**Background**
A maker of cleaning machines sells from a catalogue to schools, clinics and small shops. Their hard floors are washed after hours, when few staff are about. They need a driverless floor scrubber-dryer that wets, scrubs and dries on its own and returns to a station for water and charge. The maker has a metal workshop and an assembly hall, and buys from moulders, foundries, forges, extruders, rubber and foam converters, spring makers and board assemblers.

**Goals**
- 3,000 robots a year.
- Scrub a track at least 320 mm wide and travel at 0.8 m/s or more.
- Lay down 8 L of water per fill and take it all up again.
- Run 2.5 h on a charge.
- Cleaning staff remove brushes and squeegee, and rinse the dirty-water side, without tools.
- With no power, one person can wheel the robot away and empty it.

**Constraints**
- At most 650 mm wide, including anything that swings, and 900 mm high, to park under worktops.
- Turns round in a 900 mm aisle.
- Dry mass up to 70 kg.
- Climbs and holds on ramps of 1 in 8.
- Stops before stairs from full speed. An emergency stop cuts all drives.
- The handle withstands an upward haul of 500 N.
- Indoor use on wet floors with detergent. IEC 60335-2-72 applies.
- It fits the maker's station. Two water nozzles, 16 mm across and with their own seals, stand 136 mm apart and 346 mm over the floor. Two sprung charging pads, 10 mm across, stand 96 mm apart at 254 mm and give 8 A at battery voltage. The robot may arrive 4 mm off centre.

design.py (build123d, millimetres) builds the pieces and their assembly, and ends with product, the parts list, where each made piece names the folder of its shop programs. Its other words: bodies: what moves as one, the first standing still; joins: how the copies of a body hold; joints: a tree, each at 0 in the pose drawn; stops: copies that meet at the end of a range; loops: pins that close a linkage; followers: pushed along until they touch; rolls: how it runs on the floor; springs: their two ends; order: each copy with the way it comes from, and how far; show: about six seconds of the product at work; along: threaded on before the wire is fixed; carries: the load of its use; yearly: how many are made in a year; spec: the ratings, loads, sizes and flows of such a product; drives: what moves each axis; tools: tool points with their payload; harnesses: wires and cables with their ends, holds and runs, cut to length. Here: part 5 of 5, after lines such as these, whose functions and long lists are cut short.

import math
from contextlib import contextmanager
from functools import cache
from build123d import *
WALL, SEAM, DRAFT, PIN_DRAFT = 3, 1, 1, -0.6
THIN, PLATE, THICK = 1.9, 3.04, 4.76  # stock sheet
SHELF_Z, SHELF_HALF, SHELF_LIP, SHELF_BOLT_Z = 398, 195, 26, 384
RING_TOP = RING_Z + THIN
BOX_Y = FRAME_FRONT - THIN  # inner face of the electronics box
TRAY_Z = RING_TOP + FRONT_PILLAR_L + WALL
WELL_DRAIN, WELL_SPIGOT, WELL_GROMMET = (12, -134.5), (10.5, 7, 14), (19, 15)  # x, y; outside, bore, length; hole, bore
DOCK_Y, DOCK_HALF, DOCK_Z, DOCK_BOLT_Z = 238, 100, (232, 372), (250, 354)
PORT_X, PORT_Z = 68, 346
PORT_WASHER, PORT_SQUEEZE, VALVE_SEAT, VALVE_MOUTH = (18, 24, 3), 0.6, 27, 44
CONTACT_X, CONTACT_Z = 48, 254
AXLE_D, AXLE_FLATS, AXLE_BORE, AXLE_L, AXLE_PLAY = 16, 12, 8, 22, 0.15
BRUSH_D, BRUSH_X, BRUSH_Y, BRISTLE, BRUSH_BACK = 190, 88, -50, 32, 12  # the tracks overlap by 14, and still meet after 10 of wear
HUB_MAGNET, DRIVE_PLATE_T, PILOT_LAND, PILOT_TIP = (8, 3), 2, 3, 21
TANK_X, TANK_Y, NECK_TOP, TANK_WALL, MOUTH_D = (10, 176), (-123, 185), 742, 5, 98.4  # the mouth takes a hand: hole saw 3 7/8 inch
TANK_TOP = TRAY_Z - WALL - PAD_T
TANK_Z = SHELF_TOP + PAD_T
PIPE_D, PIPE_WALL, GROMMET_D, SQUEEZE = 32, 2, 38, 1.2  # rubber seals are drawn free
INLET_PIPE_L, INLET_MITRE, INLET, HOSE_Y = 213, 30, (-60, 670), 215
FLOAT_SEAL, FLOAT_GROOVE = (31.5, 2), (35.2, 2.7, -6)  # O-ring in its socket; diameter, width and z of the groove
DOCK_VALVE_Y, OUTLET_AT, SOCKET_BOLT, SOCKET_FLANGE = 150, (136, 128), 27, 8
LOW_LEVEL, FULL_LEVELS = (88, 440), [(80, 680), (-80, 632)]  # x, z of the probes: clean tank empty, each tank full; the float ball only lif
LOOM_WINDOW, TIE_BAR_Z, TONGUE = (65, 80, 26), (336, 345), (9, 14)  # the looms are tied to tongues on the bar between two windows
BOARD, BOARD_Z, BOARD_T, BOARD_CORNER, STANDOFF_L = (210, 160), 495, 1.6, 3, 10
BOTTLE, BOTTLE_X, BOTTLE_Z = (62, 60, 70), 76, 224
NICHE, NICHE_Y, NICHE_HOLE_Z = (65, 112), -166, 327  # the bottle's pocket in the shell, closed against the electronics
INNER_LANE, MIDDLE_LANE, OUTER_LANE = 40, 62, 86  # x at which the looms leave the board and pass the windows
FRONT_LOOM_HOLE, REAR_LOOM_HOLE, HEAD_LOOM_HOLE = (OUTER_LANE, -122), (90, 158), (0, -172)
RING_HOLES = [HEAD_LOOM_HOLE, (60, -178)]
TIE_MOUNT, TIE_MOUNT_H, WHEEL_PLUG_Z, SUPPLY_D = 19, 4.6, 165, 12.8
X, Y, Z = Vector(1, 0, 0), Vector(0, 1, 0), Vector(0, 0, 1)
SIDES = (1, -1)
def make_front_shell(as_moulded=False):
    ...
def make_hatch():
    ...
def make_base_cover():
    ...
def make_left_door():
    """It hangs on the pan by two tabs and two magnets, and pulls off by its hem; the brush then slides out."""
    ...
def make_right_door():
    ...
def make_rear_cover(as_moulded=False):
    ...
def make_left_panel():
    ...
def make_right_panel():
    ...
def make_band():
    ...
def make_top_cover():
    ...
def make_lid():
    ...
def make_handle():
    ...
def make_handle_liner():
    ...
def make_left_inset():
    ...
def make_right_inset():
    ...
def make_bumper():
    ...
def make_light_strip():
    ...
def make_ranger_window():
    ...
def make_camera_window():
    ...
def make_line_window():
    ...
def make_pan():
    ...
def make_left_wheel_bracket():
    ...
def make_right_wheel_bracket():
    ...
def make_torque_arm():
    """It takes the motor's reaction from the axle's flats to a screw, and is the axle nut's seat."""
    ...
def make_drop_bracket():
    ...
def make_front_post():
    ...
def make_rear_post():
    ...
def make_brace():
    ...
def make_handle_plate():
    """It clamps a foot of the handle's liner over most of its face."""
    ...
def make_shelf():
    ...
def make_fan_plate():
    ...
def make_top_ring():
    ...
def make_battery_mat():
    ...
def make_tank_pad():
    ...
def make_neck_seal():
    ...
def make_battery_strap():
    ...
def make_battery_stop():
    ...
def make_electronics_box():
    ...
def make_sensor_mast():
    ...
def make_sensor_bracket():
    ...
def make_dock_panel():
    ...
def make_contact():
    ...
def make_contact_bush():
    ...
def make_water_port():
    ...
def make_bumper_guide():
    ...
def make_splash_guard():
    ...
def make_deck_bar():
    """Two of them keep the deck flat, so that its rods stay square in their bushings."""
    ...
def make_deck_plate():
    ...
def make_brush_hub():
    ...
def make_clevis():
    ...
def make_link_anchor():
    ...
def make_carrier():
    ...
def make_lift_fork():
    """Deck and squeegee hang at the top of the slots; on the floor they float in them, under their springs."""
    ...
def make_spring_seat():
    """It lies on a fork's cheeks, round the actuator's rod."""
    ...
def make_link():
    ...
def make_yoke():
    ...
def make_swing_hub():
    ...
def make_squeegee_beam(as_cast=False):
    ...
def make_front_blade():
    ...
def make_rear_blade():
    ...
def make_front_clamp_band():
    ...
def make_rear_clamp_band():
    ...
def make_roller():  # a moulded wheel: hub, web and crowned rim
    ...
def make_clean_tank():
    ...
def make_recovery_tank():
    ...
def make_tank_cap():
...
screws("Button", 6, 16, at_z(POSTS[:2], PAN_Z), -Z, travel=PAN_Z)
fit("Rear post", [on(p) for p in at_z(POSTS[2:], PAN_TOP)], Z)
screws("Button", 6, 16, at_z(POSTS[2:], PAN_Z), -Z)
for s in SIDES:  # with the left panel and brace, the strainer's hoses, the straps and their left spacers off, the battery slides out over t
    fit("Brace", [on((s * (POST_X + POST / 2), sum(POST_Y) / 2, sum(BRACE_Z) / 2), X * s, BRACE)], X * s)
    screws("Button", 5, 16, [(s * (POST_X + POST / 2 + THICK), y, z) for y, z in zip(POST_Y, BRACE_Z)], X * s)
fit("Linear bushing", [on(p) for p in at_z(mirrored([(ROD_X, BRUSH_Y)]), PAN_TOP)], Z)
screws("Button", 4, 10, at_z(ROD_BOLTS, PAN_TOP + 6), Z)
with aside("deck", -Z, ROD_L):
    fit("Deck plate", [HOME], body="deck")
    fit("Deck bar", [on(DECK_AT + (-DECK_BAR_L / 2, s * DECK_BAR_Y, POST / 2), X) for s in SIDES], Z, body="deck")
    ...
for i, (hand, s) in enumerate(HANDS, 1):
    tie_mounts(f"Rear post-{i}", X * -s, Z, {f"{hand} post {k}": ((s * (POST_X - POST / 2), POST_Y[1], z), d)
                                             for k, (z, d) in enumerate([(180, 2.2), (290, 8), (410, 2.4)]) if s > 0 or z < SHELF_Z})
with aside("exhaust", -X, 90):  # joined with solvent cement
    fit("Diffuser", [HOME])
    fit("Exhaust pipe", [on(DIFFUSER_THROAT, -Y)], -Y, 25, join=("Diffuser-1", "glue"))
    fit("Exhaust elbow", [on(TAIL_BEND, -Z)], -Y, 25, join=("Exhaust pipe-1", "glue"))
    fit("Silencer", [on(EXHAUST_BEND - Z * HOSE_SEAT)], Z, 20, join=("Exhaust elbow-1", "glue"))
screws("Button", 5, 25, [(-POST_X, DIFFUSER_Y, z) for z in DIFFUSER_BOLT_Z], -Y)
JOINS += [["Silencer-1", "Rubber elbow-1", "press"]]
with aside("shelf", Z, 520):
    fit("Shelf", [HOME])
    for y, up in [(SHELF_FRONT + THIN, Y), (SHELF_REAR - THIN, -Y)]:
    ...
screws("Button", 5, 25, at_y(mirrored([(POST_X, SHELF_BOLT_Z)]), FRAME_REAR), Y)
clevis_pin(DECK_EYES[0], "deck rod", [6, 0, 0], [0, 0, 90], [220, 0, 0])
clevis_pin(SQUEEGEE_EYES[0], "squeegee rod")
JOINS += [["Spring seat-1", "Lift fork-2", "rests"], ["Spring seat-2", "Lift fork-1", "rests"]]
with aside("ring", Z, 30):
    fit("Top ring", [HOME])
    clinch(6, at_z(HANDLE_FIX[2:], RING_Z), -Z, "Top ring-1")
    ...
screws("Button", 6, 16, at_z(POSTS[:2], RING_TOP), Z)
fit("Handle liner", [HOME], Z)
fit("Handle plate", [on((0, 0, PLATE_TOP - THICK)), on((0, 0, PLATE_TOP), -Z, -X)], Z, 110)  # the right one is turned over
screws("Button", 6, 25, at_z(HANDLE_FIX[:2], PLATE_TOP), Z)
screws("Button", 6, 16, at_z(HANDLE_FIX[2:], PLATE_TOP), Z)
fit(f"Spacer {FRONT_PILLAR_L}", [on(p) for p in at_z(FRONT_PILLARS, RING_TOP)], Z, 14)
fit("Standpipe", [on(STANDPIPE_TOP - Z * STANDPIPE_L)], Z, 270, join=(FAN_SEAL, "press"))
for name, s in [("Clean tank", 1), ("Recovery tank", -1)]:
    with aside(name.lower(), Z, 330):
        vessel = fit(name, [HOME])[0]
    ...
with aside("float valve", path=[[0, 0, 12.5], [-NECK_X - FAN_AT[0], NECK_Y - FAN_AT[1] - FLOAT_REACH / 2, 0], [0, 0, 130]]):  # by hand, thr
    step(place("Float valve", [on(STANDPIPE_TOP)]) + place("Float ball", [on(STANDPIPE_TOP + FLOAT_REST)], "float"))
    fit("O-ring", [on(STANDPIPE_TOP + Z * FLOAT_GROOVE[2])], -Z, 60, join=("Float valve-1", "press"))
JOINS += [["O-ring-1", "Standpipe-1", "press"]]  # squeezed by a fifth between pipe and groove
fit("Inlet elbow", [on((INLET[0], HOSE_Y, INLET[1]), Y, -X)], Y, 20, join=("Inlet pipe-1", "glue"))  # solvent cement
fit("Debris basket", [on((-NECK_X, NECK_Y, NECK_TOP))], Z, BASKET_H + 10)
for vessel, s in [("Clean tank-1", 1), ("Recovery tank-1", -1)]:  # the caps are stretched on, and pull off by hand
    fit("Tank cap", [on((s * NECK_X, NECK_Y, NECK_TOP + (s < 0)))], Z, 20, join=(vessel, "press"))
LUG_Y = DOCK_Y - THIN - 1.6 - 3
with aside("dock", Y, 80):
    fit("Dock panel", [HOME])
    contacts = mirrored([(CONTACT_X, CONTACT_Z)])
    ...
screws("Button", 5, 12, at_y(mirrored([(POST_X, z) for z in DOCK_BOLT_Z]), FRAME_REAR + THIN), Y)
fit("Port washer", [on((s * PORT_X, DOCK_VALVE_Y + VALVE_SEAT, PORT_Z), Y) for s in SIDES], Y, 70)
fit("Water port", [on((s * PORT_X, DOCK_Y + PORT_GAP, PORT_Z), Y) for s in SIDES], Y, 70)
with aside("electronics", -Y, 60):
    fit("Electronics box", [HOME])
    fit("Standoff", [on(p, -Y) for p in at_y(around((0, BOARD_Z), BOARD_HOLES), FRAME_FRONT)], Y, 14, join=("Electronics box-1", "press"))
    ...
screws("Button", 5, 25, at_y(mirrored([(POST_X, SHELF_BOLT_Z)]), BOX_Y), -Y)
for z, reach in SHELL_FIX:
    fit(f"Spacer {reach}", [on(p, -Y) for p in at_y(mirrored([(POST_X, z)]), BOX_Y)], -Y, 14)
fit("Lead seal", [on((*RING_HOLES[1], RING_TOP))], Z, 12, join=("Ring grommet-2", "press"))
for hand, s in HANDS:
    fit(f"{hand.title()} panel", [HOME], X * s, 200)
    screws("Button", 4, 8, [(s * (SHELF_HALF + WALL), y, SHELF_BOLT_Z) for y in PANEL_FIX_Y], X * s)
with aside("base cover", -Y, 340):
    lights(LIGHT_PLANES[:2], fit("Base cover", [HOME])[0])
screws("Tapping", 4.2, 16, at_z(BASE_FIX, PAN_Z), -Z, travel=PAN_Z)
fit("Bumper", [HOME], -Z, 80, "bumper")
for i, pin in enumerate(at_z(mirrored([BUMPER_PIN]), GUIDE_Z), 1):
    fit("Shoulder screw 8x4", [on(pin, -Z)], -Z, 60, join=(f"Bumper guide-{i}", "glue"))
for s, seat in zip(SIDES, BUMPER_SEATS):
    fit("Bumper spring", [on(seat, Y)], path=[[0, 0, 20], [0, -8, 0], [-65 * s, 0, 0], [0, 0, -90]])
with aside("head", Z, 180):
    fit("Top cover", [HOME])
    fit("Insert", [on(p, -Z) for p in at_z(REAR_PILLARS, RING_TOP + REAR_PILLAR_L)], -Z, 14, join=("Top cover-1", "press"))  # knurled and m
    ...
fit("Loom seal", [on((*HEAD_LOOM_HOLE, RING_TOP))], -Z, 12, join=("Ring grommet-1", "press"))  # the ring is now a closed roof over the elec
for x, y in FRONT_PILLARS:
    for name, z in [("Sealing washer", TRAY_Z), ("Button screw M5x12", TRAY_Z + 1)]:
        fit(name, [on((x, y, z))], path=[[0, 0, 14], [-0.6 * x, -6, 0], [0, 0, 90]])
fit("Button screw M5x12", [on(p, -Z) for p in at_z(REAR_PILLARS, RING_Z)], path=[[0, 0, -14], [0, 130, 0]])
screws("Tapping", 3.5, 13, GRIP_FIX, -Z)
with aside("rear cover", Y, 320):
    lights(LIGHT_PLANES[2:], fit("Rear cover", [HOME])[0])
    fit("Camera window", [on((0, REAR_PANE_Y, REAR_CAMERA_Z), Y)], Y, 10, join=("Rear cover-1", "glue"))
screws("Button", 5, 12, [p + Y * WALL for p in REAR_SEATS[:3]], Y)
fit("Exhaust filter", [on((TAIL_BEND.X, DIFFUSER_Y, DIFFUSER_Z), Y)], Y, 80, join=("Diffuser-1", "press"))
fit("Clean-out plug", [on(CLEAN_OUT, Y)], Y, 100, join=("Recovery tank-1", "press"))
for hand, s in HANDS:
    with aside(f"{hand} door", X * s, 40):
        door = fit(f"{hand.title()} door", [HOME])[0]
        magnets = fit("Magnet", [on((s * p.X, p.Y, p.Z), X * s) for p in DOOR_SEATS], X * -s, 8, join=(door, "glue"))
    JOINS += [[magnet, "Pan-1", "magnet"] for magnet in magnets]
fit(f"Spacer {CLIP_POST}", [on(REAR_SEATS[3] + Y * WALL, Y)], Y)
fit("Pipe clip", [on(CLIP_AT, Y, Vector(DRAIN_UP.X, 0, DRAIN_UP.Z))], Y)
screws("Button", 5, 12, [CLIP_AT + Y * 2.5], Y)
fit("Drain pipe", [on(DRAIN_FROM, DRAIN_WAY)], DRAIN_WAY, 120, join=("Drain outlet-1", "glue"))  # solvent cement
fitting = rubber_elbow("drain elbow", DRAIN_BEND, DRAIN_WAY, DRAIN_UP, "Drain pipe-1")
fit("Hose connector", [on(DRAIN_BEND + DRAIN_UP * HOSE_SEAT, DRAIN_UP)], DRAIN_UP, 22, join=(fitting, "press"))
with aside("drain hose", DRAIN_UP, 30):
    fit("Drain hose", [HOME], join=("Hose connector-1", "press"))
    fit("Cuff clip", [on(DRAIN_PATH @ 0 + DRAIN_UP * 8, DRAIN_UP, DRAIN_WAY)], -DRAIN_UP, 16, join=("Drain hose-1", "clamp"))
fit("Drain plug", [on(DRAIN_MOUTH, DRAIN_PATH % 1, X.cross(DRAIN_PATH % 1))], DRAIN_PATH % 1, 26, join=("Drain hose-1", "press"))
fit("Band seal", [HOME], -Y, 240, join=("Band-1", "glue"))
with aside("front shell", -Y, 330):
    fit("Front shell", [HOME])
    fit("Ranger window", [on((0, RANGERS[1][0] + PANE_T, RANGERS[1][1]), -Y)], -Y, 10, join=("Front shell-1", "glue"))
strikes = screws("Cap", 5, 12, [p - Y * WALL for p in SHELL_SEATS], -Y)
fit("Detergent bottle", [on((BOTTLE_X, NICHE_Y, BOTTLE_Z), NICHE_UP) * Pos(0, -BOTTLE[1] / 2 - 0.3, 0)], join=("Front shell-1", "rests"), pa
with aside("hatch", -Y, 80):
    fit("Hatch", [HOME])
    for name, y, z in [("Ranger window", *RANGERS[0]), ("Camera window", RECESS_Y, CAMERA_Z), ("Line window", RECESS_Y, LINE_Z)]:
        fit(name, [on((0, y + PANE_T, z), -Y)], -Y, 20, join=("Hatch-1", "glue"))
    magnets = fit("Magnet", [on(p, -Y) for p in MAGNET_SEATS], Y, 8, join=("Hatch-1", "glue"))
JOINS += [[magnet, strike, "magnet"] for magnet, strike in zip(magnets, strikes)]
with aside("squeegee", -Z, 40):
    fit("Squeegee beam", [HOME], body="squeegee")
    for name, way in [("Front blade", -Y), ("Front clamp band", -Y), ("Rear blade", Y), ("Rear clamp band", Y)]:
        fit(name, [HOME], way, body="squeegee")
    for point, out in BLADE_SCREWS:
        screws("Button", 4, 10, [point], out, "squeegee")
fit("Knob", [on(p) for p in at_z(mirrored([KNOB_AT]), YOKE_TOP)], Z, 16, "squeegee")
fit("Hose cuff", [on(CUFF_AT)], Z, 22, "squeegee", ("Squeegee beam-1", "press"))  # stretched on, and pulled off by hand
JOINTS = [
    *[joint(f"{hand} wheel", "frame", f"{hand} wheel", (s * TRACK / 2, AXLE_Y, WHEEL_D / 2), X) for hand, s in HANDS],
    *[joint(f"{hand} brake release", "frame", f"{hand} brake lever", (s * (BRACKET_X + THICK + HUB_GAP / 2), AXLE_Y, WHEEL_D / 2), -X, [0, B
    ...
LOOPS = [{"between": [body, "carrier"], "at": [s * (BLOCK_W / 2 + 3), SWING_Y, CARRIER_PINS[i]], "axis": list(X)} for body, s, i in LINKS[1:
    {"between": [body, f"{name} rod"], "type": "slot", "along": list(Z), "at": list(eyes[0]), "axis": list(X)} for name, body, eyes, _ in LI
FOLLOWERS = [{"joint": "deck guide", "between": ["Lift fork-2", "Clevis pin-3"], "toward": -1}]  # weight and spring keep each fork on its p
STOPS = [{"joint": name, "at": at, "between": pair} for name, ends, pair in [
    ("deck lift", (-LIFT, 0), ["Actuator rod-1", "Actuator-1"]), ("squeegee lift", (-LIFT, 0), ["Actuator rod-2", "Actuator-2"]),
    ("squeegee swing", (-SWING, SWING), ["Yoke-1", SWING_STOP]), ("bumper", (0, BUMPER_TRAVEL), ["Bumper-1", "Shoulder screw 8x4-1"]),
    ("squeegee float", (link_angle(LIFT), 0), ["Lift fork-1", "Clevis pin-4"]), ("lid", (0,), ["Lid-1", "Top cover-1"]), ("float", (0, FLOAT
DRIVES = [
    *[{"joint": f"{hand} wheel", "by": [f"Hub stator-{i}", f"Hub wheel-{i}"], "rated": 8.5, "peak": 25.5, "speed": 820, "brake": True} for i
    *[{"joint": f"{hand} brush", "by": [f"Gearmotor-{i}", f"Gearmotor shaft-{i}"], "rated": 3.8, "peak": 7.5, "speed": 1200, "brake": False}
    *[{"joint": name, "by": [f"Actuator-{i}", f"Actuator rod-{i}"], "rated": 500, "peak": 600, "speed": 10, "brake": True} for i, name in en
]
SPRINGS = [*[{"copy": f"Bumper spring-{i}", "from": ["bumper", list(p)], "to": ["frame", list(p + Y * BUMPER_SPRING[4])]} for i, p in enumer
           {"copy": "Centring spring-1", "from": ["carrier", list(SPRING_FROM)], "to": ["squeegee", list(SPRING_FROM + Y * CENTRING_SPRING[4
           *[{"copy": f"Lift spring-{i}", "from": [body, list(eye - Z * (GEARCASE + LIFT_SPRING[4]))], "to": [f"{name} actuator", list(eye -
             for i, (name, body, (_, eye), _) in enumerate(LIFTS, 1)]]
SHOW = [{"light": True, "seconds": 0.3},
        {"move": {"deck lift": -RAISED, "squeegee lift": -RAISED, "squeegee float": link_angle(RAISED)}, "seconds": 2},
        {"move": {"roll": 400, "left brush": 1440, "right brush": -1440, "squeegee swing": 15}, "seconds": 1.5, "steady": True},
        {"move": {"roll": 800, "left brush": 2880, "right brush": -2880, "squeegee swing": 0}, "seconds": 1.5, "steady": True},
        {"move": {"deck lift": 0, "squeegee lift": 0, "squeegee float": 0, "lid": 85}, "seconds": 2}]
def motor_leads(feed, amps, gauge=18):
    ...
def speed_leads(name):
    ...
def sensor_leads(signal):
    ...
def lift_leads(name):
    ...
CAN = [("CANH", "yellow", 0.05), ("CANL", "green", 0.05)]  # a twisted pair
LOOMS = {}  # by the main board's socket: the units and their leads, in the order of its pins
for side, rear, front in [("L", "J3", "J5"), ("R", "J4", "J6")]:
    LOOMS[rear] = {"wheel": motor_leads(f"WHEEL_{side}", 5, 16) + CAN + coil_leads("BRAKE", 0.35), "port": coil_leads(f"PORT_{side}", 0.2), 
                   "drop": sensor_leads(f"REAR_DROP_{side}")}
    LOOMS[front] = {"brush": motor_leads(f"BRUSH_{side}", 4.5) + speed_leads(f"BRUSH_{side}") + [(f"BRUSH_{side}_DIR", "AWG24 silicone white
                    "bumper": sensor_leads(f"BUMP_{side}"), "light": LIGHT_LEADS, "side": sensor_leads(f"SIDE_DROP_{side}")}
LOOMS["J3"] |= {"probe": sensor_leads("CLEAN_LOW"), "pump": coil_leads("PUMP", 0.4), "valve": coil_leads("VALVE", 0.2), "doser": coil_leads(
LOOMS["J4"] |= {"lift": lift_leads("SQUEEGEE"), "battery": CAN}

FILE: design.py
LOOMS["J5"] |= {"lift": lift_leads("DECK"), "force": sensor_leads("FORCE")}
LOOMS["J7"] = {"fan": sorted(motor_leads("FAN", 5) * 2) + speed_leads("FAN")}
LOOMS["J8"] = {"computer": [("+24V", "AWG22 red", 1.2), ("GND", "AWG22 black", 1.2)] + CAN}
LOOMS["J9"] = {"stop": [("+24V", "AWG24 red", 0.09), ("STOP_1", "AWG24 orange", 0.09), ("+24V", "AWG24 red", 0.09), ("STOP_2", "AWG24 white", 0.09)]}
LOOMS["J10"] = {"upper": sensor_leads("RANGE_HIGH"), "lower": sensor_leads("RANGE_LOW"), "left": sensor_leads("DROP_L"), "right": sensor_leads("DROP_R")}
LOOMS["J11"] = {"clean": sensor_leads("CLEAN_FULL"), "recovery": sensor_leads("RECOVERY_FULL")}


def end(copy, i=0, **words):
    """A harness end at one of a bought unit's sockets."""
    name, number = copy.rsplit("-", 1)
    kind, at, out, row = SOCKETS[name][i]
    mouth = Plane(PLACES[name][int(number) - 1] * Plane(at, x_dir=row, z_dir=out).location)
    return {"on": copy, "by": kind, "at": list(mouth.origin), "out": list(mouth.z_dir), "row": list(mouth.x_dir), **words}


def breakout(at, along):
    return {"at": list(at), "along": list(along)}


def harness(name, after, ends, runs, side=1, cover=None, **words):
    """The first run is the trunk, which takes the cover. The points are those of the left side; side -1 mirrors them."""
    runs = [[[side * item[0], *item[1:]] if isinstance(item, tuple) else item for item in run] for run in runs]
    holds = {item: TIES[item] for run in runs for item in run if isinstance(item, str) and item not in ends}
    return {"name": name, "after": after, "ends": ends, "holds": holds, "runs": [{"via": runs[0], "cover": cover} if cover else runs[0], *runs[1:]], **words}


def conductors(start, groups):
    """The wires and the CAN pairs from one plug to the units that it serves."""
    leads = [(unit_name, pin, lead) for unit_name, group in groups.items() for pin, lead in enumerate(group, 1)]
    wires = [[lead[0], f"{start}.{n}", f"{to}.{pin}", *lead[1:]] for n, (to, pin, lead) in enumerate(leads, 1) if lead not in CAN]
    pair = [(to, [lead[0], str(n), str(pin), *lead[1:]]) for n, (to, pin, lead) in enumerate(leads, 1) if lead in CAN]
    return wires, [{"kind": "2x0.25 twisted pair", "d": 2.8, "from": start, "to": node, "cores": [core for to, core in pair if to == node]} for node in dict(pair)]


def loom(name, after, ref, ends, runs, side=1, cover=None, cables=(), /, **plug):
    """A harness that starts at a socket of the main board."""
    wires, bus = conductors("board", LOOMS[ref])
    return harness(name, after, {"board": {"board": "Main board-1", "ref": ref, **plug}, **ends}, runs, side, cover, wires=wires, cables=[*bus, *cables])


def single(name, after, kind, d, first, second, *way, **words):
    """One ready-made cable or one hose."""
    return harness(name, after, {"a": first, "b": second}, [["a", *way, "b"]], cables=[{"kind": kind, "d": d, "from": "a", "to": "b", **words}])


def window_tie(name, x, d):
    TIES[name] = {"tie": "Electronics box-1", "at": [x, BOX_Y - THIN - TONGUE[1] / 2, TIE_BAR_Z[1] + 2 + 2 * THIN + d / 2], "along": list(Y)}
    return name


USB, HOSE, TUBE = ("USB cable", 3.5), ("PU hose 6x4", 6), ("PU hose 4x2.5", 4)
HARNESSES = []
for i, (hand, s) in enumerate(HANDS, 1):
    on_shelf, on_post, on_box = [[f"{hand} {owner} {k}" for k in range(4)] for owner in ("shelf", "post", "box")]
    on_pan, wheel_lead, rear_loom = f"{hand} pan", f"{hand.title()} wheel lead", f"{hand.title()} rear loom"
    inline = {"by": "Mini-Fit 2x3", "at": [s * REAR_LOOM_HOLE[0], REAR_LOOM_HOLE[1], WHEEL_PLUG_Z], "row": list(X)}
    rear_ends = {"wheel": inline | {"out": list(Z), "mates": f"{wheel_lead}.plug"}, "port": end(f"Dock valve-{i}"), "light": {"board": f"Light board-{i + 2}", "ref": "J1"},
                 "drop": end(f"Drop sensor-{i + 2}")}
    rear_runs = [["board", 145, (MIDDLE_LANE, -204, 400), window_tie(f"{hand} rear window", s * MIDDLE_LANE, 9.8), 98, on_shelf[0], 87, on_shelf[1], 84, on_shelf[2],
                  165, (103, 150, 368), on_post[1]],
                 [on_post[1], 130, "wheel"],
                 [on_post[1], 112, on_post[0], 125, (114, 180, 152), (135, 168, 142), "light"],
                 [on_post[1], 95, (88, 180, 254), "port"], [on_post[0], 70, "drop"]]
    front_ends = {"brush": end(f"Gearmotor-{i}"), "bumper": end(f"Bumper sensor-{i}", keyed="blue housing"),
                  "light": {"board": f"Light board-{i}", "ref": "J1"}, "side": end(f"Drop sensor-{i}")}
    front_runs = [["board", 145, (OUTER_LANE, -204, 400), window_tie(f"{hand} front window", s * OUTER_LANE, 8.4), 108, (OUTER_LANE, -126, 328), on_box[0], 112, on_box[1],
                   105, (*FRONT_LOOM_HOLE, 112), (84, -135, 98), on_pan],
                  [on_box[0], 140, (90, -115, 245), (BRUSH_X, -70, 252), "brush"],
                  [on_box[1], 120, (96, -125, 135), (125, -100, 122), f"{hand} sill", 100, (192, -70, 124), (196, -40, 126), "side"],
                  [on_pan, 41, "bumper"], [on_pan, 120, (100, -140, 99), (140, -144, 99), "light"]]
    rear_cables = []
    if s > 0:
        rear_ends |= {"probe": end("Level probe-2"), "pump": end("Pump-1"), "valve": end("Solenoid valve-1"), "doser": end("Dosing pump-1", keyed="blue housing")}
        rear_runs += [[on_shelf[1], 75, (95, 48, 378), "pump"], [on_shelf[0], 85, (85, -50, 384), "valve"], [on_shelf[0], 85, (78, -62, 378), (92, -94, 374), "doser"],
                      [on_shelf[2], 150, (108, 150, 376), (109, 186, 366), on_post[2], 95, (108, 212, LOW_LEVEL[1] - 3), (95, 220, LOW_LEVEL[1]), "probe"]]
        front_ends |= {"lift": end("Actuator-1"), "force": end("Force sensor-1")}
        front_runs += [[on_box[0], 135, (70, -122, 250), (48, -78, 288), "lift"], [on_box[0], 200, (68, -126, 256), (46, -95, 310), (42, -58, 362), "force"]]
    else:
        rear_ends |= {"lift": end("Actuator-2"), "usb": end("Computer-1", 7), "camera": end("Depth camera-1"), "battery": end("Battery-1", 1)}
        rear_cables += [{"kind": USB[0], "d": USB[1], "from": "usb", "to": "camera", "amps": 0.5}]
        rear_runs += [[on_shelf[1], 175, (55, 70, 380), (36, 125, 368), (38, 148, 352), "lift"], ["usb", 33, "right rear window"],
                      [on_shelf[2], 215, (100, 150, 366), (92, 196, 322), (78, 228, 300), "camera"], [on_post[1], 140, (100, 192, 245), (68, 165, 218), "battery"]]
    wheel_wires, wheel_bus = conductors("plug", {"motor": LOOMS[f"J{2 + i}"]["wheel"]})
    HARNESSES += [harness(wheel_lead, "@electronics", {"plug": inline | {"out": list(-Z), "mates": f"{rear_loom}.wheel"}, "motor": end(f"Hub stator-{i}")},
                          [["plug", 150, (*REAR_LOOM_HOLE, 122), (*REAR_LOOM_HOLE, 100), (95, 120, 74), "motor"]], s, "sleeve", wires=wheel_wires, cables=wheel_bus),
                  loom(rear_loom, "@electronics", f"J{2 + i}", rear_ends, rear_runs, s, "braid", rear_cables),
                  loom(f"{hand.title()} front loom", "@electronics", f"J{4 + i}", front_ends, front_runs, s, "braid", keyed="black housing")]

TIES |= {"fork": breakout((INNER_LANE + 2, -206, 395), Z), "crown": breakout((0, 32, 698), Y),
         "neck": {"by": "Loom seal-1", "at": [*HEAD_LOOM_HOLE, RING_TOP], "along": list(Z), "after": "Loom seal-1"},
         "riser": {"by": "Lead seal-1", "at": [*RING_HOLES[1], RING_TOP], "along": list(Z), "after": "Lead seal-1"}}
LUGS = [{"on": f"Contact-{i}", "by": "ring M6", "at": [s * CONTACT_X, LUG_Y, CONTACT_Z], "out": list(Z * s), "row": list(-Y)} for i, s in enumerate(SIDES, 1)]

HARNESSES += [
    harness("Supply", "@electronics",
            {"main": {"board": "Main board-1", "ref": "J1"}, "charge": {"board": "Main board-1", "ref": "J2"}, "battery": end("Battery-1"),
             "breaker": end("Breaker-1", pitch=14), "isolator": end("Breaker-1", 1, pitch=14), "plus": LUGS[0], "minus": LUGS[1]},
            [["fork", 71, window_tie("supply window", INNER_LANE, SUPPLY_D), 97, "supply 0", 87, "supply 1", 87, "supply 2", 160, (30, 150, 374), (31, 200, 358), "dock"],
             ["main", 57, "fork"], ["charge", 85, (44, -208, 435), "fork"],
             ["dock", 150, (32, 205, 275), (42, 170, 236), "battery"], ["dock", 135, (33, 218, 280), (42, 210, 246), (60, 212, 246), "breaker"],
             ["dock", 95, (36, 226, 296), (38, 212, 305), (50, 218, 324), "isolator"],
             ["dock", 100, (33, 226, 305), (42, 231, 288), "plus"], ["dock", 210, (27, 215, 285), (18, 188, 240), (-20, 190, 222), (-42, 220, 222), "minus"]], cover="braid",
            wires=[["PACK", "battery.2", "breaker.1", "8 mm2 silicone red", 32], ["VBAT", "breaker.2", "main.2", "8 mm2 silicone red", 32],
                   ["GND", "battery.1", "main.1", "8 mm2 silicone black", 32], ["CONTACT", "plus.1", "isolator.1", "AWG16 silicone red", 8],
                   ["DOCK", "isolator.2", "charge.2", "AWG16 silicone red", 8], ["GND", "minus.1", "charge.1", "AWG16 silicone black", 8]]),
    loom("Fan lead", "@electronics", "J7", {"fan": end("Fan-1")},
         [["board", 150, (INNER_LANE + 2, -202, 405), window_tie("fan window", -INNER_LANE, 7.4), 138, (44, -95, 325), (60, -68, 306), "fan"]], -1, "braid"),
    loom("Computer lead", "@electronics", "J8", {"computer": end("Computer-1")}, [["board", 125, (-15, -189, 405), (-14, -175, 355), "computer"]]),
    loom("Ranger leads", "@electronics", "J10", {"upper": end("Ranger-1"), "lower": end("Ranger-2", keyed="blue housing"), "left": end("Drop sensor-5"), "right": end("Drop sensor-6")},
         [["board", 105, (34, -190, 420), (38, -212, 446), "upper"], ["board", 75, (12, -188, 408), "mast 0", 122, "mast 1", 90, (18, -192, 212), (28, -204, 190), "lower"],
          ["mast 1", 95, (22, -188, 226), (50, -186, 204), "left"], ["mast 1", 105, (-12, -188, 232), (-50, -188, 204), "right"]]),
    loom("Level leads", "@electronics", "J11", {"clean": end("Level probe-1"), "recovery": end("Level probe-3")},
         [["board", 78, (54, -184, 580), "riser"], ["riser", 85, (64, -176, 665), "clean"], ["riser", 84, (54, -182, 646), (32, -196, 642), "ring", 130, (-66, -186, 642), "recovery"]]),
    loom("Head loom", "Band-1", "J9",
         {"stop": end("Stop button-1"), "screen": end("Screen-1"), "wifi": end("Aerial-1"), "mobile": end("Aerial-2"), "usb": end("Computer-1", 4, after="@head"),
          "radio 1": end("Computer-1", 5, after="@head"), "radio 2": end("Computer-1", 6, after="@head", keyed="reverse polarity")},
         [["crown", 54, "tray 0", 74, "tray 1", 134, (0, -135, 699), (0, -164, 680), "neck", 193, (-30, -174, 588), (-95, -170, 575), (-114, -158, 545), "head 0", 102, "head 1"],
          ["stop", 70, (0, 60, 712), "crown"], ["screen", 135, (0, 110, 706), "crown"],
          ["wifi", 140, (62, 68, 728), (14, 60, 712), "crown"], ["mobile", 140, (-62, 68, 728), (-14, 60, 712), "crown"],
          ["neck", 103, (10, -188, 590), (22, -192, 568), "board"], ["head 1", 195, (-116, -185, 350), (-112, -222, 290), "usb"],
          ["head 1", 150, (-112, -175, 360), (-106, -208, 318), "radio 1"], ["head 1", 155, (-108, -180, 362), (-94, -210, 320), "radio 2"]], 1, None,
         [{"kind": USB[0], "d": USB[1], "from": "usb", "to": "screen", "amps": 0.6},
          {"kind": "coax RG178", "d": 1.8, "from": "radio 1", "to": "wifi"}, {"kind": "coax RG178", "d": 1.8, "from": "radio 2", "to": "mobile"}], after="@head"),
    harness("Speaker lead", "Speaker-1", {"screen": end("Screen-1", 1), "speaker": end("Speaker-1")}, [["screen", 80, (94, 140, 742), "speaker"]],
            wires=[["SOUND+", "screen.1", "speaker.1", "AWG26 red", 0.5], ["SOUND-", "screen.2", "speaker.2", "AWG26 black", 0.5]]),
    single("Lidar cable", "@electronics", *USB, end("Computer-1", 1), end("Lidar-1"), 120, (-84, -224, 210), (-80, -192, 190), amps=0.4),
    single("Camera cable", "@electronics", *USB, end("Computer-1", 2), end("Depth camera-2"), 105, (-78, -226, 296), (-72, -224, 334), amps=0.5),
    single("Line sensor cable", "@electronics", *USB, end("Computer-1", 3), end("Line sensor-1"), 100, (-64, -227, 266), (-72, -226, 298), amps=0.2),
    single("Tank line", "@shelf", "PU hose 8x6", 8, end("Tank outlet-1"), end("Strainer-1"), 295, (166, 76, 250)),
    single("Suction line", "@shelf", *HOSE, end("Strainer-1", 1), end("Pump-1", 1), 245, (170, 26, 240)),
    single("Pressure line", "@shelf", *HOSE, end("Pump-1", 2), end("Solenoid valve-1", 1), 120, (162, -14, 314)),
    single("Left feed hose", "@shelf", *HOSE, end("Solenoid valve-1", 3), end("Nozzle-1"), 340, (80, -36, 340), (48, -40, 260), (34, -68, 160)),
    single("Right feed hose", "@shelf", *HOSE, end("Solenoid valve-1", 4), end("Nozzle-2"), 460, (70, -26, 366), (0, -22, 335), (-40, -35, 255), (-34, -68, 160)),
    single("Dosing line", "@shelf", *TUBE, end("Dosing pump-1", 2), end("Solenoid valve-1", 2), 90, (142, -77, 316)),
    single("Detergent line", "Detergent bottle-1", *TUBE, end("Detergent bottle-1"), end("Dosing pump-1", 1), 150, (BOTTLE_X, NICHE_Y, NICHE_HOLE_Z), (75, -145, 329), (74, -115, 338), (92, -99, 346)),
    single("Well drain", "@head", "PVC hose 14x10", 14, {"on": "Top cover-1", "by": "fitting", "at": [*WELL_DRAIN, TRAY_Z - WALL - WELL_SPIGOT[2]], "out": list(-Z)},
           end("Hose tail-1"), 575),  # spills and overflow run out on the floor, ahead of the brushes
    single("Suction hose", "Inlet elbow-1", "corrugated stretch hose 32x26", 32, end("Inlet elbow-1", on="Inlet pipe-1", drawn="Inlet elbow-1"),
           end("Hose cuff-1", on="Squeegee beam-1", drawn="Hose cuff-1", after="Hose cuff-1"), 600, (-14, HOSE_Y, 545), (18, HOSE_Y, 455), (0, HOSE_Y, 250)),
]


def copies(name, piece):
    return [at * piece for at in PLACES[name]]


if __name__ == "__main__":
    assembly = Compound(children=[
        *copies("Front shell", make_front_shell()),  # Front shell
        *copies("Hatch", make_hatch()),  # Hatch
        *copies("Base cover", make_base_cover()),  # Base cover
        *copies("Left door", make_left_door()),  # Left door
        *copies("Right door", make_right_door()),  # Right door
        *copies("Rear cover", make_rear_cover()),  # Rear cover
        *copies("Left panel", make_left_panel()),  # Left panel
        *copies("Right panel", make_right_panel()),  # Right panel
        *copies("Band", make_band()),  # Band
        *copies("Top cover", make_top_cover()),  # Top cover
        *copies("Lid", make_lid()),  # Lid
        *copies("Handle", make_handle()),  # Handle
        *copies("Handle liner", make_handle_liner()),  # Handle liner
        *copies("Left inset", make_left_inset()),  # Left inset
        *copies("Right inset", make_right_inset()),  # Right inset
        *copies("Bumper", make_bumper()),  # Bumper
        *copies("Light strip", make_light_strip()),  # Light strip
        *copies("Ranger window", make_ranger_window()),  # Ranger window
        *copies("Camera window", make_camera_window()),  # Camera window
        *copies("Line window", make_line_window()),  # Line window
        *copies("Pan", make_pan()),  # Pan
        *copies("Left wheel bracket", make_left_wheel_bracket()),  # Left wheel bracket
        *copies("Right wheel bracket", make_right_wheel_bracket()),  # Right wheel bracket
        *copies("Front post", make_front_post()),  # Front post
        *copies("Rear post", make_rear_post()),  # Rear post
        *copies("Shelf", make_shelf()),  # Shelf
        *copies("Top ring", make_top_ring()),  # Top ring
        *copies("Battery strap", make_battery_strap()),  # Battery strap
        *copies("Dock panel", make_dock_panel()),  # Dock panel
        *copies("Electronics box", make_electronics_box()),  # Electronics box
        *copies("Sensor mast", make_sensor_mast()),  # Sensor mast
        *copies("Sensor bracket", make_sensor_bracket()),  # Sensor bracket
        *copies("Drop bracket", make_drop_bracket()),  # Drop bracket
        *copies("Battery stop", make_battery_stop()),  # Battery stop
        *copies("Torque arm", make_torque_arm()),  # Torque arm
        *copies("Splash guard", make_splash_guard()),  # Splash guard
        *copies("Neck seal", make_neck_seal()),  # Neck seal
        *copies("Brace", make_brace()),  # Brace
        *copies("Handle plate", make_handle_plate()),  # Handle plate
        *copies("Battery mat", make_battery_mat()),  # Battery mat
        *copies("Tank pad", make_tank_pad()),  # Tank pad
        *copies("Contact", make_contact()),  # Contact
        *copies("Contact bush", make_contact_bush()),  # Contact bush
        *copies("Water port", make_water_port()),  # Water port
        *copies("Bumper guide", make_bumper_guide()),  # Bumper guide
        *copies("Deck plate", make_deck_plate()),  # Deck plate
        *copies("Deck bar", make_deck_bar()),  # Deck bar
        *copies("Brush hub", make_brush_hub()),  # Brush hub
        *copies("Clevis", make_clevis()),  # Clevis
        *copies("Link anchor", make_link_anchor()),  # Link anchor
        *copies("Carrier", make_carrier()),  # Carrier
        *copies("Link", make_link()),  # Link
        *copies("Swing hub", make_swing_hub()),  # Swing hub
        *copies("Lift fork", make_lift_fork()),  # Lift fork
        *copies("Spring seat", make_spring_seat()),  # Spring seat
        *copies("Yoke", make_yoke()),  # Yoke
        *copies("Squeegee beam", make_squeegee_beam()),  # Squeegee beam
        *copies("Front blade", make_front_blade()),  # Front blade
        *copies("Rear blade", make_rear_blade()),  # Rear blade
        *copies("Front clamp band", make_front_clamp_band()),  # Front clamp band
        *copies("Rear clamp band", make_rear_clamp_band()),  # Rear clamp band
        *copies("Roller", make_roller()),  # Roller
        *copies("Clean tank", make_clean_tank()),  # Clean tank
        *copies("Recovery tank", make_recovery_tank()),  # Recovery tank
        *copies("Tank cap", make_tank_cap()),  # Tank cap
        *copies("Standpipe", make_standpipe()),  # Standpipe
        *copies("Inlet pipe", make_inlet_pipe()),  # Inlet pipe
        *copies("Exhaust pipe", make_exhaust_pipe()),  # Exhaust pipe
        *copies("Diffuser", make_diffuser()),  # Diffuser
        *copies("Exhaust filter", make_exhaust_filter()),  # Exhaust filter
        *copies("Fan plate", make_fan_plate()),  # Fan plate
        *copies("Drain pipe", make_drain_pipe()),  # Drain pipe
        *copies("Bumper spring", make_bumper_spring()),  # Bumper spring
        *copies("Centring spring", make_centring_spring()),  # Centring spring
        *copies("Lift spring", make_lift_spring()),  # Lift spring
        *copies("Main board", make_main_board()),  # Main board
        *copies("Light board", make_light_board()),  # Light board
        *copies("Hub stator", make_hub_stator()),  # Hub stator
        *copies("Hub wheel", make_hub_wheel()),  # Hub wheel
        *copies("Brake lever", make_brake_lever()),  # Brake lever
        *copies("Castor plate", make_castor_plate()),  # Castor plate
        *copies("Castor fork", make_castor_fork()),  # Castor fork
        *copies("Castor wheel", make_castor_wheel()),  # Castor wheel
        *copies("Gearmotor", make_gearmotor()),  # Gearmotor
        *copies("Gearmotor shaft", make_gearmotor_shaft()),  # Gearmotor shaft
        *copies("Brush", make_brush()),  # Brush
        *copies("Drive plate", make_drive_plate()),  # Drive plate
        *copies("Linear bushing", make_linear_bushing()),  # Linear bushing
        *copies("Guide rod", make_guide_rod()),  # Guide rod
        *copies("Actuator", make_actuator()),  # Actuator
        *copies("Actuator rod", make_actuator_rod()),  # Actuator rod
        *copies("Force sensor", make_force_sensor()),  # Force sensor
        *copies("Nozzle", make_nozzle()),  # Nozzle
        *copies("Hose tail", make_hose_tail()),  # Hose tail
        *copies("Battery", make_battery()),  # Battery
        *copies("Fan", make_fan()),  # Fan
        *copies("Fan mount", make_fan_mount()),  # Fan mount
        *copies("Silencer", make_silencer()),  # Silencer
        *copies("Rubber elbow", make_rubber_elbow()),  # Rubber elbow
        *copies("Hose clip", make_hose_clip(37.8)),  # Hose clip
        *copies("Cuff clip", make_hose_clip(31.6)),  # Cuff clip
        *copies("Hose connector", make_hose_connector()),  # Hose connector
        *copies("Exhaust elbow", make_exhaust_elbow()),  # Exhaust elbow
        *copies("Clean-out plug", make_clean_out_plug()),  # Clean-out plug
        *copies("Drain outlet", make_drain_outlet()),  # Drain outlet
        *copies("Drain hose", make_drain_hose()),  # Drain hose
        *copies("Drain plug", make_drain_plug()),  # Drain plug
        *copies("Pipe clip", make_pipe_clip()),  # Pipe clip
        *copies("Dock valve", make_dock_valve()),  # Dock valve
        *copies("Port washer", make_ring(*PORT_WASHER)),  # Port washer
        *copies("Strainer", make_strainer()),  # Strainer
        *copies("Strainer bowl", make_strainer_bowl()),  # Strainer bowl
        *copies("Strainer cock", make_strainer_cock()),  # Strainer cock
        *copies("Tank outlet", make_tank_outlet()),  # Tank outlet
        *copies("Pump", make_pump()),  # Pump
        *copies("Solenoid valve", make_solenoid_valve()),  # Solenoid valve
        *copies("Dosing pump", make_dosing_pump()),  # Dosing pump
        *copies("Detergent bottle", make_detergent_bottle()),  # Detergent bottle
        *copies("Float valve", make_float_valve()),  # Float valve
        *copies("Float ball", make_float_ball()),  # Float ball
        *copies("O-ring", make_o_ring(*FLOAT_SEAL)),  # O-ring
        *copies("Debris basket", make_debris_basket()),  # Debris basket
        *copies("Hose cuff", make_hose_cuff()),  # Hose cuff
        *copies("Inlet elbow", make_inlet_elbow()),  # Inlet elbow
        *copies("Tank grommet", make_grommet(GROMMET_D + SQUEEZE, PIPE_D - SQUEEZE, TANK_WALL)),  # Tank grommet
        *copies("Pan grommet", make_grommet(26, 21, THICK)),  # Pan grommet
        *copies("Ring grommet", make_grommet(26, 21, THIN)),  # Ring grommet
        *copies("Hose grommet", make_grommet(*WELL_GROMMET, THIN)),  # Hose grommet
        *copies("Tape pad", make_tape_pad()),  # Tape pad
        *copies("Band seal", make_band_seal()),  # Band seal
        *copies("Loom seal", make_ring(6.2, 21.6, 8, -4)),  # Loom seal
        *copies("Lead seal", make_ring(2.9, 21.6, 8, -4)),  # Lead seal
        *copies("Spring pin", make_spring_pin()),  # Spring pin
        *copies("Tie mount", make_tie_mount()),  # Tie mount
        *copies("Level probe", make_level_probe()),  # Level probe
        *copies("Computer", make_computer()),  # Computer
        *copies("Lidar", make_lidar()),  # Lidar
        *copies("Depth camera", make_depth_camera()),  # Depth camera
        *copies("Line sensor", make_line_sensor()),  # Line sensor
        *copies("Ranger", make_ranger()),  # Ranger
        *copies("Drop sensor", make_drop_sensor()),  # Drop sensor
        *copies("Bumper sensor", make_bumper_sensor()),  # Bumper sensor
        *copies("Breaker", make_breaker()),  # Breaker
        *copies("Stop button", make_stop_button()),  # Stop button
        *copies("Aerial", make_aerial()),  # Aerial

        *copies("Screen", make_screen()),  # Screen
        *copies("Speaker", make_speaker()),  # Speaker
        *copies("Hinge foot", make_hinge_foot()),  # Hinge foot
        *copies("Hinge leaf", make_hinge_leaf()),  # Hinge leaf
        *copies("Knob", make_knob()),  # Knob
        *copies("Clevis pin", make_clevis_pin()),  # Clevis pin
        *copies("Spring post", make_spring_post()),  # Spring post
        *copies("Link bush", make_flanged_bush(8, 4.5)),  # Link bush
        *copies("Swing bush", make_flanged_bush(12, 7)),  # Swing bush
        *copies("Panel nut M12", make_nut(12, 15, 3)),  # Panel nut M12
        *copies("Panel nut M22", make_nut(22, 26, 4)),  # Panel nut M22
        *copies("Axle nut", make_nut(AXLE_D, 24, 8)),  # Axle nut
        *copies("Lock nut", make_nut(6, 10, 7)),  # Lock nut
        *copies("Contact nut", make_nut(6, 10, 3)),  # Contact nut
        *copies("Nylon washer", make_ring(6.4, 12, 1.6)),  # Nylon washer
        *copies("Sealing washer", make_ring(5.3, 10, 1)),  # Sealing washer
        *copies("E-clip", make_e_clip()),  # E-clip
        *copies("Jam nut", make_nut(6, 10, 3)),  # Jam nut
        *copies("Magnet", make_magnet(10, 3)),  # Magnet
        *copies("Insert", make_ring(5, 6, 10, -10)),  # Insert
        *copies("Standoff", make_ring(3, 4.2, STANDOFF_L)),  # Standoff
        *copies("Hub magnet", make_magnet(*HUB_MAGNET)),  # Hub magnet
        *copies("Drive stud", make_cap_screw(5, 8)),  # Drive stud
        *copies("Hub washer", make_ring(5.5, 18, 2)),  # Hub washer
        *copies("Clinch nut M3", make_clinch_nut(3)),  # Clinch nut M3
        *copies("Clinch nut M4", make_clinch_nut(4)),  # Clinch nut M4
        *copies("Clinch nut M5", make_clinch_nut(5)),  # Clinch nut M5
        *copies("Clinch nut M6", make_clinch_nut(6)),  # Clinch nut M6
        *copies("Shoulder screw 8x4", make_shoulder_screw(8, 4)),  # Shoulder screw 8x4
        *copies("Shoulder screw 8x6", make_shoulder_screw(8, 6)),  # Shoulder screw 8x6
        *copies("Shoulder screw 8x12", make_shoulder_screw(8, 12)),  # Shoulder screw 8x12
        *copies("Shoulder screw 12x20", make_shoulder_screw(12, 20)),  # Shoulder screw 12x20
        *copies("Spacer 35", make_spacer(35)),  # Spacer 35
        *copies("Spacer 55", make_spacer(55)),  # Spacer 55
        *copies("Spacer 65", make_spacer(65)),  # Spacer 65
        *copies("Spacer 80", make_spacer(80)),  # Spacer 80
        *copies("Spacer 135", make_spacer(135)),  # Spacer 135
        *copies("Spacer 190", make_spacer(190)),  # Spacer 190
        *copies("Button screw M6x12", make_button_screw(6, 12)),  # Button screw M6x12
        *copies("Button screw M3x8", make_button_screw(3, 8)),  # Button screw M3x8
        *copies("Button screw M5x12", make_button_screw(5, 12)),  # Button screw M5x12
        *copies("Button screw M6x16", make_button_screw(6, 16)),  # Button screw M6x16
        *copies("Button screw M4x10", make_button_screw(4, 10)),  # Button screw M4x10
        *copies("Button screw M4x8", make_button_screw(4, 8)),  # Button screw M4x8
        *copies("Button screw M4x6", make_button_screw(4, 6)),  # Button screw M4x6
        *copies("Button screw M4x12", make_button_screw(4, 12)),  # Button screw M4x12
        *copies("Button screw M6x10", make_button_screw(6, 10)),  # Button screw M6x10
        *copies("Button screw M5x25", make_button_screw(5, 25)),  # Button screw M5x25
        *copies("Button screw M5x16", make_button_screw(5, 16)),  # Button screw M5x16
        *copies("Button screw M6x25", make_button_screw(6, 25)),  # Button screw M6x25
        *copies("Tapping screw 2.9x9.5", make_tapping_screw(2.9, 9.5)),  # Tapping screw 2.9x9.5
        *copies("Tapping screw 4.2x16", make_tapping_screw(4.2, 16)),  # Tapping screw 4.2x16
        *copies("Tapping screw 3.5x13", make_tapping_screw(3.5, 13)),  # Tapping screw 3.5x13
        *copies("Cap screw M5x12", make_cap_screw(5, 12)),  # Cap screw M5x12
    ])

product = {
    "name": "Autonomous floor scrubber-dryer",
    "yearly": 3000,
    "pieces": PIECES,
    "bodies": BODIES,
    "joins": JOINS,
    "joints": JOINTS,
    "loops": LOOPS,
    "followers": FOLLOWERS,
    "stops": STOPS,
    "drives": DRIVES,
    "springs": SPRINGS,
    "rolls": {"along": [0, -1, 0], "wheels": [["left wheel", "Hub wheel-1"], ["right wheel", "Hub wheel-2"], ["castor wheel", "Castor wheel-1"]]},
    "tools": [{"on": "Clean tank-1", "at": [sum(TANK_X) / 2, sum(TANK_Y) / 2, (TANK_Z + TANK_TOP) / 2], "payload_kg": 14}],  # the water, which passes from this tank to the other
    "carries": [{"on": ["Tank pad-1", "Tank pad-2"], "newtons": 140}],
    "harnesses": HARNESSES,
    "order": BENCH[0],
    "show": SHOW,
    "spec": {"grams": 60000, "volts": 25.6, "watts": 400, "run_hours": 2.5,
             "flows": [{"of": "water", "bar": 0, "in": [PORT_X, DOCK_Y + 4, PORT_Z], "out": [PORT_X, DOCK_VALVE_Y, SHELF_Z + 12], "bore": 16}]},
}
